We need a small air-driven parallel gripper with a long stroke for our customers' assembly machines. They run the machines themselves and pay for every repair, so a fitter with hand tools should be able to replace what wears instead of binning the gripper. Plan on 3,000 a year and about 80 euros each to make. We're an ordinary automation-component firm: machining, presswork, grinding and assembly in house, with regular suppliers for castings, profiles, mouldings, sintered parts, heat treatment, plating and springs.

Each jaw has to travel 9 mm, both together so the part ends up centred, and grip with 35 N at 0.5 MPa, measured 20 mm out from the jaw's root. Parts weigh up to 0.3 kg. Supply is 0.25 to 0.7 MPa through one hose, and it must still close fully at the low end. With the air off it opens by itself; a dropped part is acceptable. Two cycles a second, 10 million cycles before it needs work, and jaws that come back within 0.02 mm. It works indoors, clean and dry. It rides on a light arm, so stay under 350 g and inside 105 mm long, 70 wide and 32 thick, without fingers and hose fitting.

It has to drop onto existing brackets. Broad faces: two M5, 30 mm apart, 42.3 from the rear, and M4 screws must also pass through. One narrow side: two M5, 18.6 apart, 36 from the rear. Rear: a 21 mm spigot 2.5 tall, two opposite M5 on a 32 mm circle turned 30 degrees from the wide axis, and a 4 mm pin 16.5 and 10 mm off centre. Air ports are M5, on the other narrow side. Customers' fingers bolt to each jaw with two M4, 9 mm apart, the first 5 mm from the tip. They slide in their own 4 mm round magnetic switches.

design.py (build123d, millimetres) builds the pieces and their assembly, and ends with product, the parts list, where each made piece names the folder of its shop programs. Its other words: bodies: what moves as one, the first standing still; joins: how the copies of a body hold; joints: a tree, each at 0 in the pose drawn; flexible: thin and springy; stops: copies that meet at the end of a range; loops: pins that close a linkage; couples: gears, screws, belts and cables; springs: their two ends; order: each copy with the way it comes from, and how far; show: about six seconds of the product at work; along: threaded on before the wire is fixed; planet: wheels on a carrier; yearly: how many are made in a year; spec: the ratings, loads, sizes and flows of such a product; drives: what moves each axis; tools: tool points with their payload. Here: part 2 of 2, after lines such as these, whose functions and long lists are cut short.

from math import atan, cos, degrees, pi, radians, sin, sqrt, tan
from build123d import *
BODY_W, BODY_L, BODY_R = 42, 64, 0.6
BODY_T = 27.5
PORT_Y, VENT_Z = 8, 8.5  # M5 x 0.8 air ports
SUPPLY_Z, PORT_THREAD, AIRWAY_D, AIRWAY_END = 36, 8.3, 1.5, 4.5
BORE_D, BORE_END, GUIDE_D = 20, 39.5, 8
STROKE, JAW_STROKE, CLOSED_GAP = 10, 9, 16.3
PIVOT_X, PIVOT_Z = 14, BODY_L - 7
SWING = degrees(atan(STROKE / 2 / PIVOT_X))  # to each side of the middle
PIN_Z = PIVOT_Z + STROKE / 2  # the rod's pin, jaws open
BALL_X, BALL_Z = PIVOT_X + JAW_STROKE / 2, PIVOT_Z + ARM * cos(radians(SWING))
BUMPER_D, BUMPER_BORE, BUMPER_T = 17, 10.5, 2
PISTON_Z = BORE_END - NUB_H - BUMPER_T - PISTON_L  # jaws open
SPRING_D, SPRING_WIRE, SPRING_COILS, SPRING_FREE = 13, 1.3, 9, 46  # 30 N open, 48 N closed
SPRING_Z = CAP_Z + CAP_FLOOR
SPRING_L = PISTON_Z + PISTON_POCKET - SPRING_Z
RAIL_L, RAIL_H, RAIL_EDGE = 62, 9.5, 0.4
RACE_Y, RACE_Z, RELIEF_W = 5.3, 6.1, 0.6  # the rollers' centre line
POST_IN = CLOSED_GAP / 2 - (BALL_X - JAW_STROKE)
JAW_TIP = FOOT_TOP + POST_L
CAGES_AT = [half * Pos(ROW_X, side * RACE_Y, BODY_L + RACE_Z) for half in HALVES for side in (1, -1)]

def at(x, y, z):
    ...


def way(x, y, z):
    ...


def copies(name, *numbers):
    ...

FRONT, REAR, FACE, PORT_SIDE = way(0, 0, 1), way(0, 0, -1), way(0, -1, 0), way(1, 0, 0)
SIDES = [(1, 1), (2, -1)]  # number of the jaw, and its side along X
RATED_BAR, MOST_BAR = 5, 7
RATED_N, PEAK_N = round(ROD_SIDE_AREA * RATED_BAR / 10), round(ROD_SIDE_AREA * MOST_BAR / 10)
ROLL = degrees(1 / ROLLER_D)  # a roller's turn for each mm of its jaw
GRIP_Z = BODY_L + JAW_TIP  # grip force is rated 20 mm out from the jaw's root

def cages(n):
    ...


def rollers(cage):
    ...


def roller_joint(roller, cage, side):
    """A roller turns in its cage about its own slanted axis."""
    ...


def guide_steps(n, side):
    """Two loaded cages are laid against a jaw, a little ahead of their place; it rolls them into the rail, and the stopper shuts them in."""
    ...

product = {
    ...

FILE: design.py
    "joints": [
        {"name": "piston", "type": "slide", "on": "frame", "moves": "piston", "at": at(0, 0, PISTON_Z), "axis": REAR, "range": [0, STROKE]},
        *[{"name": f"lever {n}", "type": "hinge", "on": "frame", "moves": f"lever {n}", "at": at(side * PIVOT_X, 0, PIVOT_Z), "axis": way(0, -side, 0),
           "range": [0, 2 * SWING]} for n, side in SIDES],
        *[{"name": f"jaw {n}", "type": "slide", "on": "frame", "moves": f"jaw {n}", "at": at(side * BALL_X, 0, BODY_L + RACE_Z), "axis": way(-side, 0, 0),
           "range": [0, JAW_STROKE]} for n, side in SIDES],
        *[{"name": f"cage {cage}", "type": "slide", "on": "frame", "moves": f"cage {cage}", "at": list(CAGES_AT[cage - 1].position), "axis": way(-side, 0, 0),
           "range": [0, JAW_STROKE / 2]} for n, side in SIDES for cage in cages(n)],
        *[roller_joint(roller, cage, side) for n, side in SIDES for cage in cages(n) for roller in rollers(cage)],
    ],
    "stops": [{"joint": "piston", "at": 0, "between": ["Bumper-1", "Body-1"]}, {"joint": "piston", "at": STROKE, "between": ["Piston-1", "Rear bumper-1"]}],
    "loops": [
        *[{"between": [f"lever {n}", "piston"], "type": "slot", "at": at(0, 0, PIN_Z), "axis": FACE,
           "along": way(-side * cos(radians(SWING)), 0, sin(radians(SWING)))} for n, side in SIDES],
        *[{"between": [f"jaw {n}", f"lever {n}"], "type": "slot", "at": at(side * BALL_X, 0, BALL_Z), "axis": FACE, "along": FRONT} for n, side in SIDES],
    ],
    # Each roller rolls between jaw and rail, and takes its cage half as far as the jaw
    "couples": [
        *[{"follows": f"cage {cage}", "drive": f"jaw {n}", "ratio": 0.5, "between": [rollers(cage)[0], "Rail-1"], "friction": True, "planet": True}
          for n, _ in SIDES for cage in cages(n)],
        *[{"follows": roller.lower(), "drive": f"jaw {n}", "ratio": ROLL, "between": [roller, f"Jaw-{n}"], "friction": True, "planet": True}
          for n, _ in SIDES for cage in cages(n) for roller in rollers(cage)],
    ],
    "springs": [{"copy": "Spring-1", "from": ["frame", at(0, 0, SPRING_Z)], "to": ["piston", at(0, 0, SPRING_Z + SPRING_L)]}],
    # The air's force at 0.5 and 0.7 MPa; spring, seals and guide take 39 to 56 N of it, and the spring alone opens the jaws
    "drives": [{"joint": "piston", "by": ["Body-1", "Piston-1"], "rated": RATED_N, "peak": PEAK_N, "speed": 200, "brake": False}],
    "tools": [{"on": "Jaw-1", "at": at(BALL_X + POST_IN, 0, GRIP_Z), "payload_kg": 0.3}],
    "order": [
        {"put": ["Body-1"]},
        {"put": ["Rod seal-1"], "from": REAR, "travel": 50},
        {"group": "rod", "steps": [{"put": ["Rod-1"]}, {"put": ["Rod pin-1"], "from": FACE, "travel": 10}]},
        {"put": ["@rod"], "from": FRONT, "travel": 35},
        {"group": "piston", "steps": [
            {"put": ["Piston-1"]},
            {"put": ["Piston seal-1"], "from": FRONT, "travel": 12},
            {"put": ["Magnet-1"], "from": FRONT, "travel": 8},
            {"put": ["Bumper-1"], "from": FRONT, "travel": 5}]},
        {"put": ["@piston"], "from": REAR, "travel": 45},
        {"put": ["Bolt seal-1"], "from": REAR, "travel": 45},
        {"put": ["Piston bolt-1"], "from": REAR, "travel": 45},  # a blade in the rod's slot takes the torque
        *[{"put": [f"Lever-{n}"], "path": [way(side * 6 * cos(radians(SWING)), 0, -6 * sin(radians(SWING))), way(side * 20, 0, 0)]} for n, side in SIDES],
        {"put": copies("Lever shaft", 1, 2), "from": FACE, "travel": 28},
        {"put": copies("Set screw", 1, 2), "from": FACE, "travel": 8},
        {"put": copies("Dowel", 1, 2), "from": FRONT, "travel": 10},
        {"group": "guide", "steps": [{"put": ["Rail-1"]}, *guide_steps(*SIDES[0]), *guide_steps(*SIDES[1])]},
        {"put": ["@guide"], "from": FRONT, "travel": 15},
        {"put": copies("Rail bolt", 1, 2, 3, 4), "from": FRONT, "travel": 40},
        {"put": ["Spring-1"], "from": REAR, "travel": 40},
        {"group": "cap", "steps": [{"put": ["Cap-1"]}, {"put": ["Cap seal-1"], "from": REAR, "travel": 6}, {"put": ["Rear bumper-1"], "from": FRONT, "travel": 5}]},
        {"put": ["@cap"], "from": REAR, "travel": 18},
        {"put": ["Retaining ring-1"], "from": REAR, "travel": 8},
        {"put": ["Vent plug-1", "Vent filter-1"], "from": PORT_SIDE, "travel": 8},
    ],
    "show": [{"move": {"piston": STROKE}, "seconds": 1.2}, {"move": {"piston": 0}, "seconds": 1.2}, {"move": {"piston": 0.6 * STROKE}, "seconds": 0.8},
             {"move": {"piston": 0}, "seconds": 0.8}, {"move": {"piston": STROKE}, "seconds": 1}, {"move": {"piston": 0}, "seconds": 1}],
    "spec": {
        "size": [BODY_L + JAW_TIP, RAIL_L, BODY_T],
        "grams": 300,
        "mates": [["Body-1", "M5"], ["Jaw-1", "M4"], ["Jaw-2", "M4"]],
        "work": [{"drive": "piston", "by": "fluid", "out": f"jaw {n}", "travel": JAW_STROKE, "newtons": 35, "rated": RATED_N} for n, _ in SIDES],
        "loads": [{"in": "Body-1", "bar": MOST_BAR},
                  *[{"on": f"Jaw-{n}", "newtons": 90, "way": way(side, 0, 0), "at": at(side * (BALL_X + POST_IN), 0, GRIP_Z)} for n, side in SIDES]],
        "flows": [{"of": "air", "bar": MOST_BAR, "in": at(BODY_W / 2 - 1, PORT_Y, SUPPLY_Z), "out": at(0, (BUMPER_D + BORE_D) / 4, BORE_END - BUMPER_T / 2), "bore": 1},
                  {"of": "air", "bar": 0, "in": at(0, (SPRING_D + BORE_D) / 4, PISTON_Z - STROKE / 2), "out": at(BODY_W / 2, -PORT_Y, VENT_Z), "bore": 1}],
    },
}
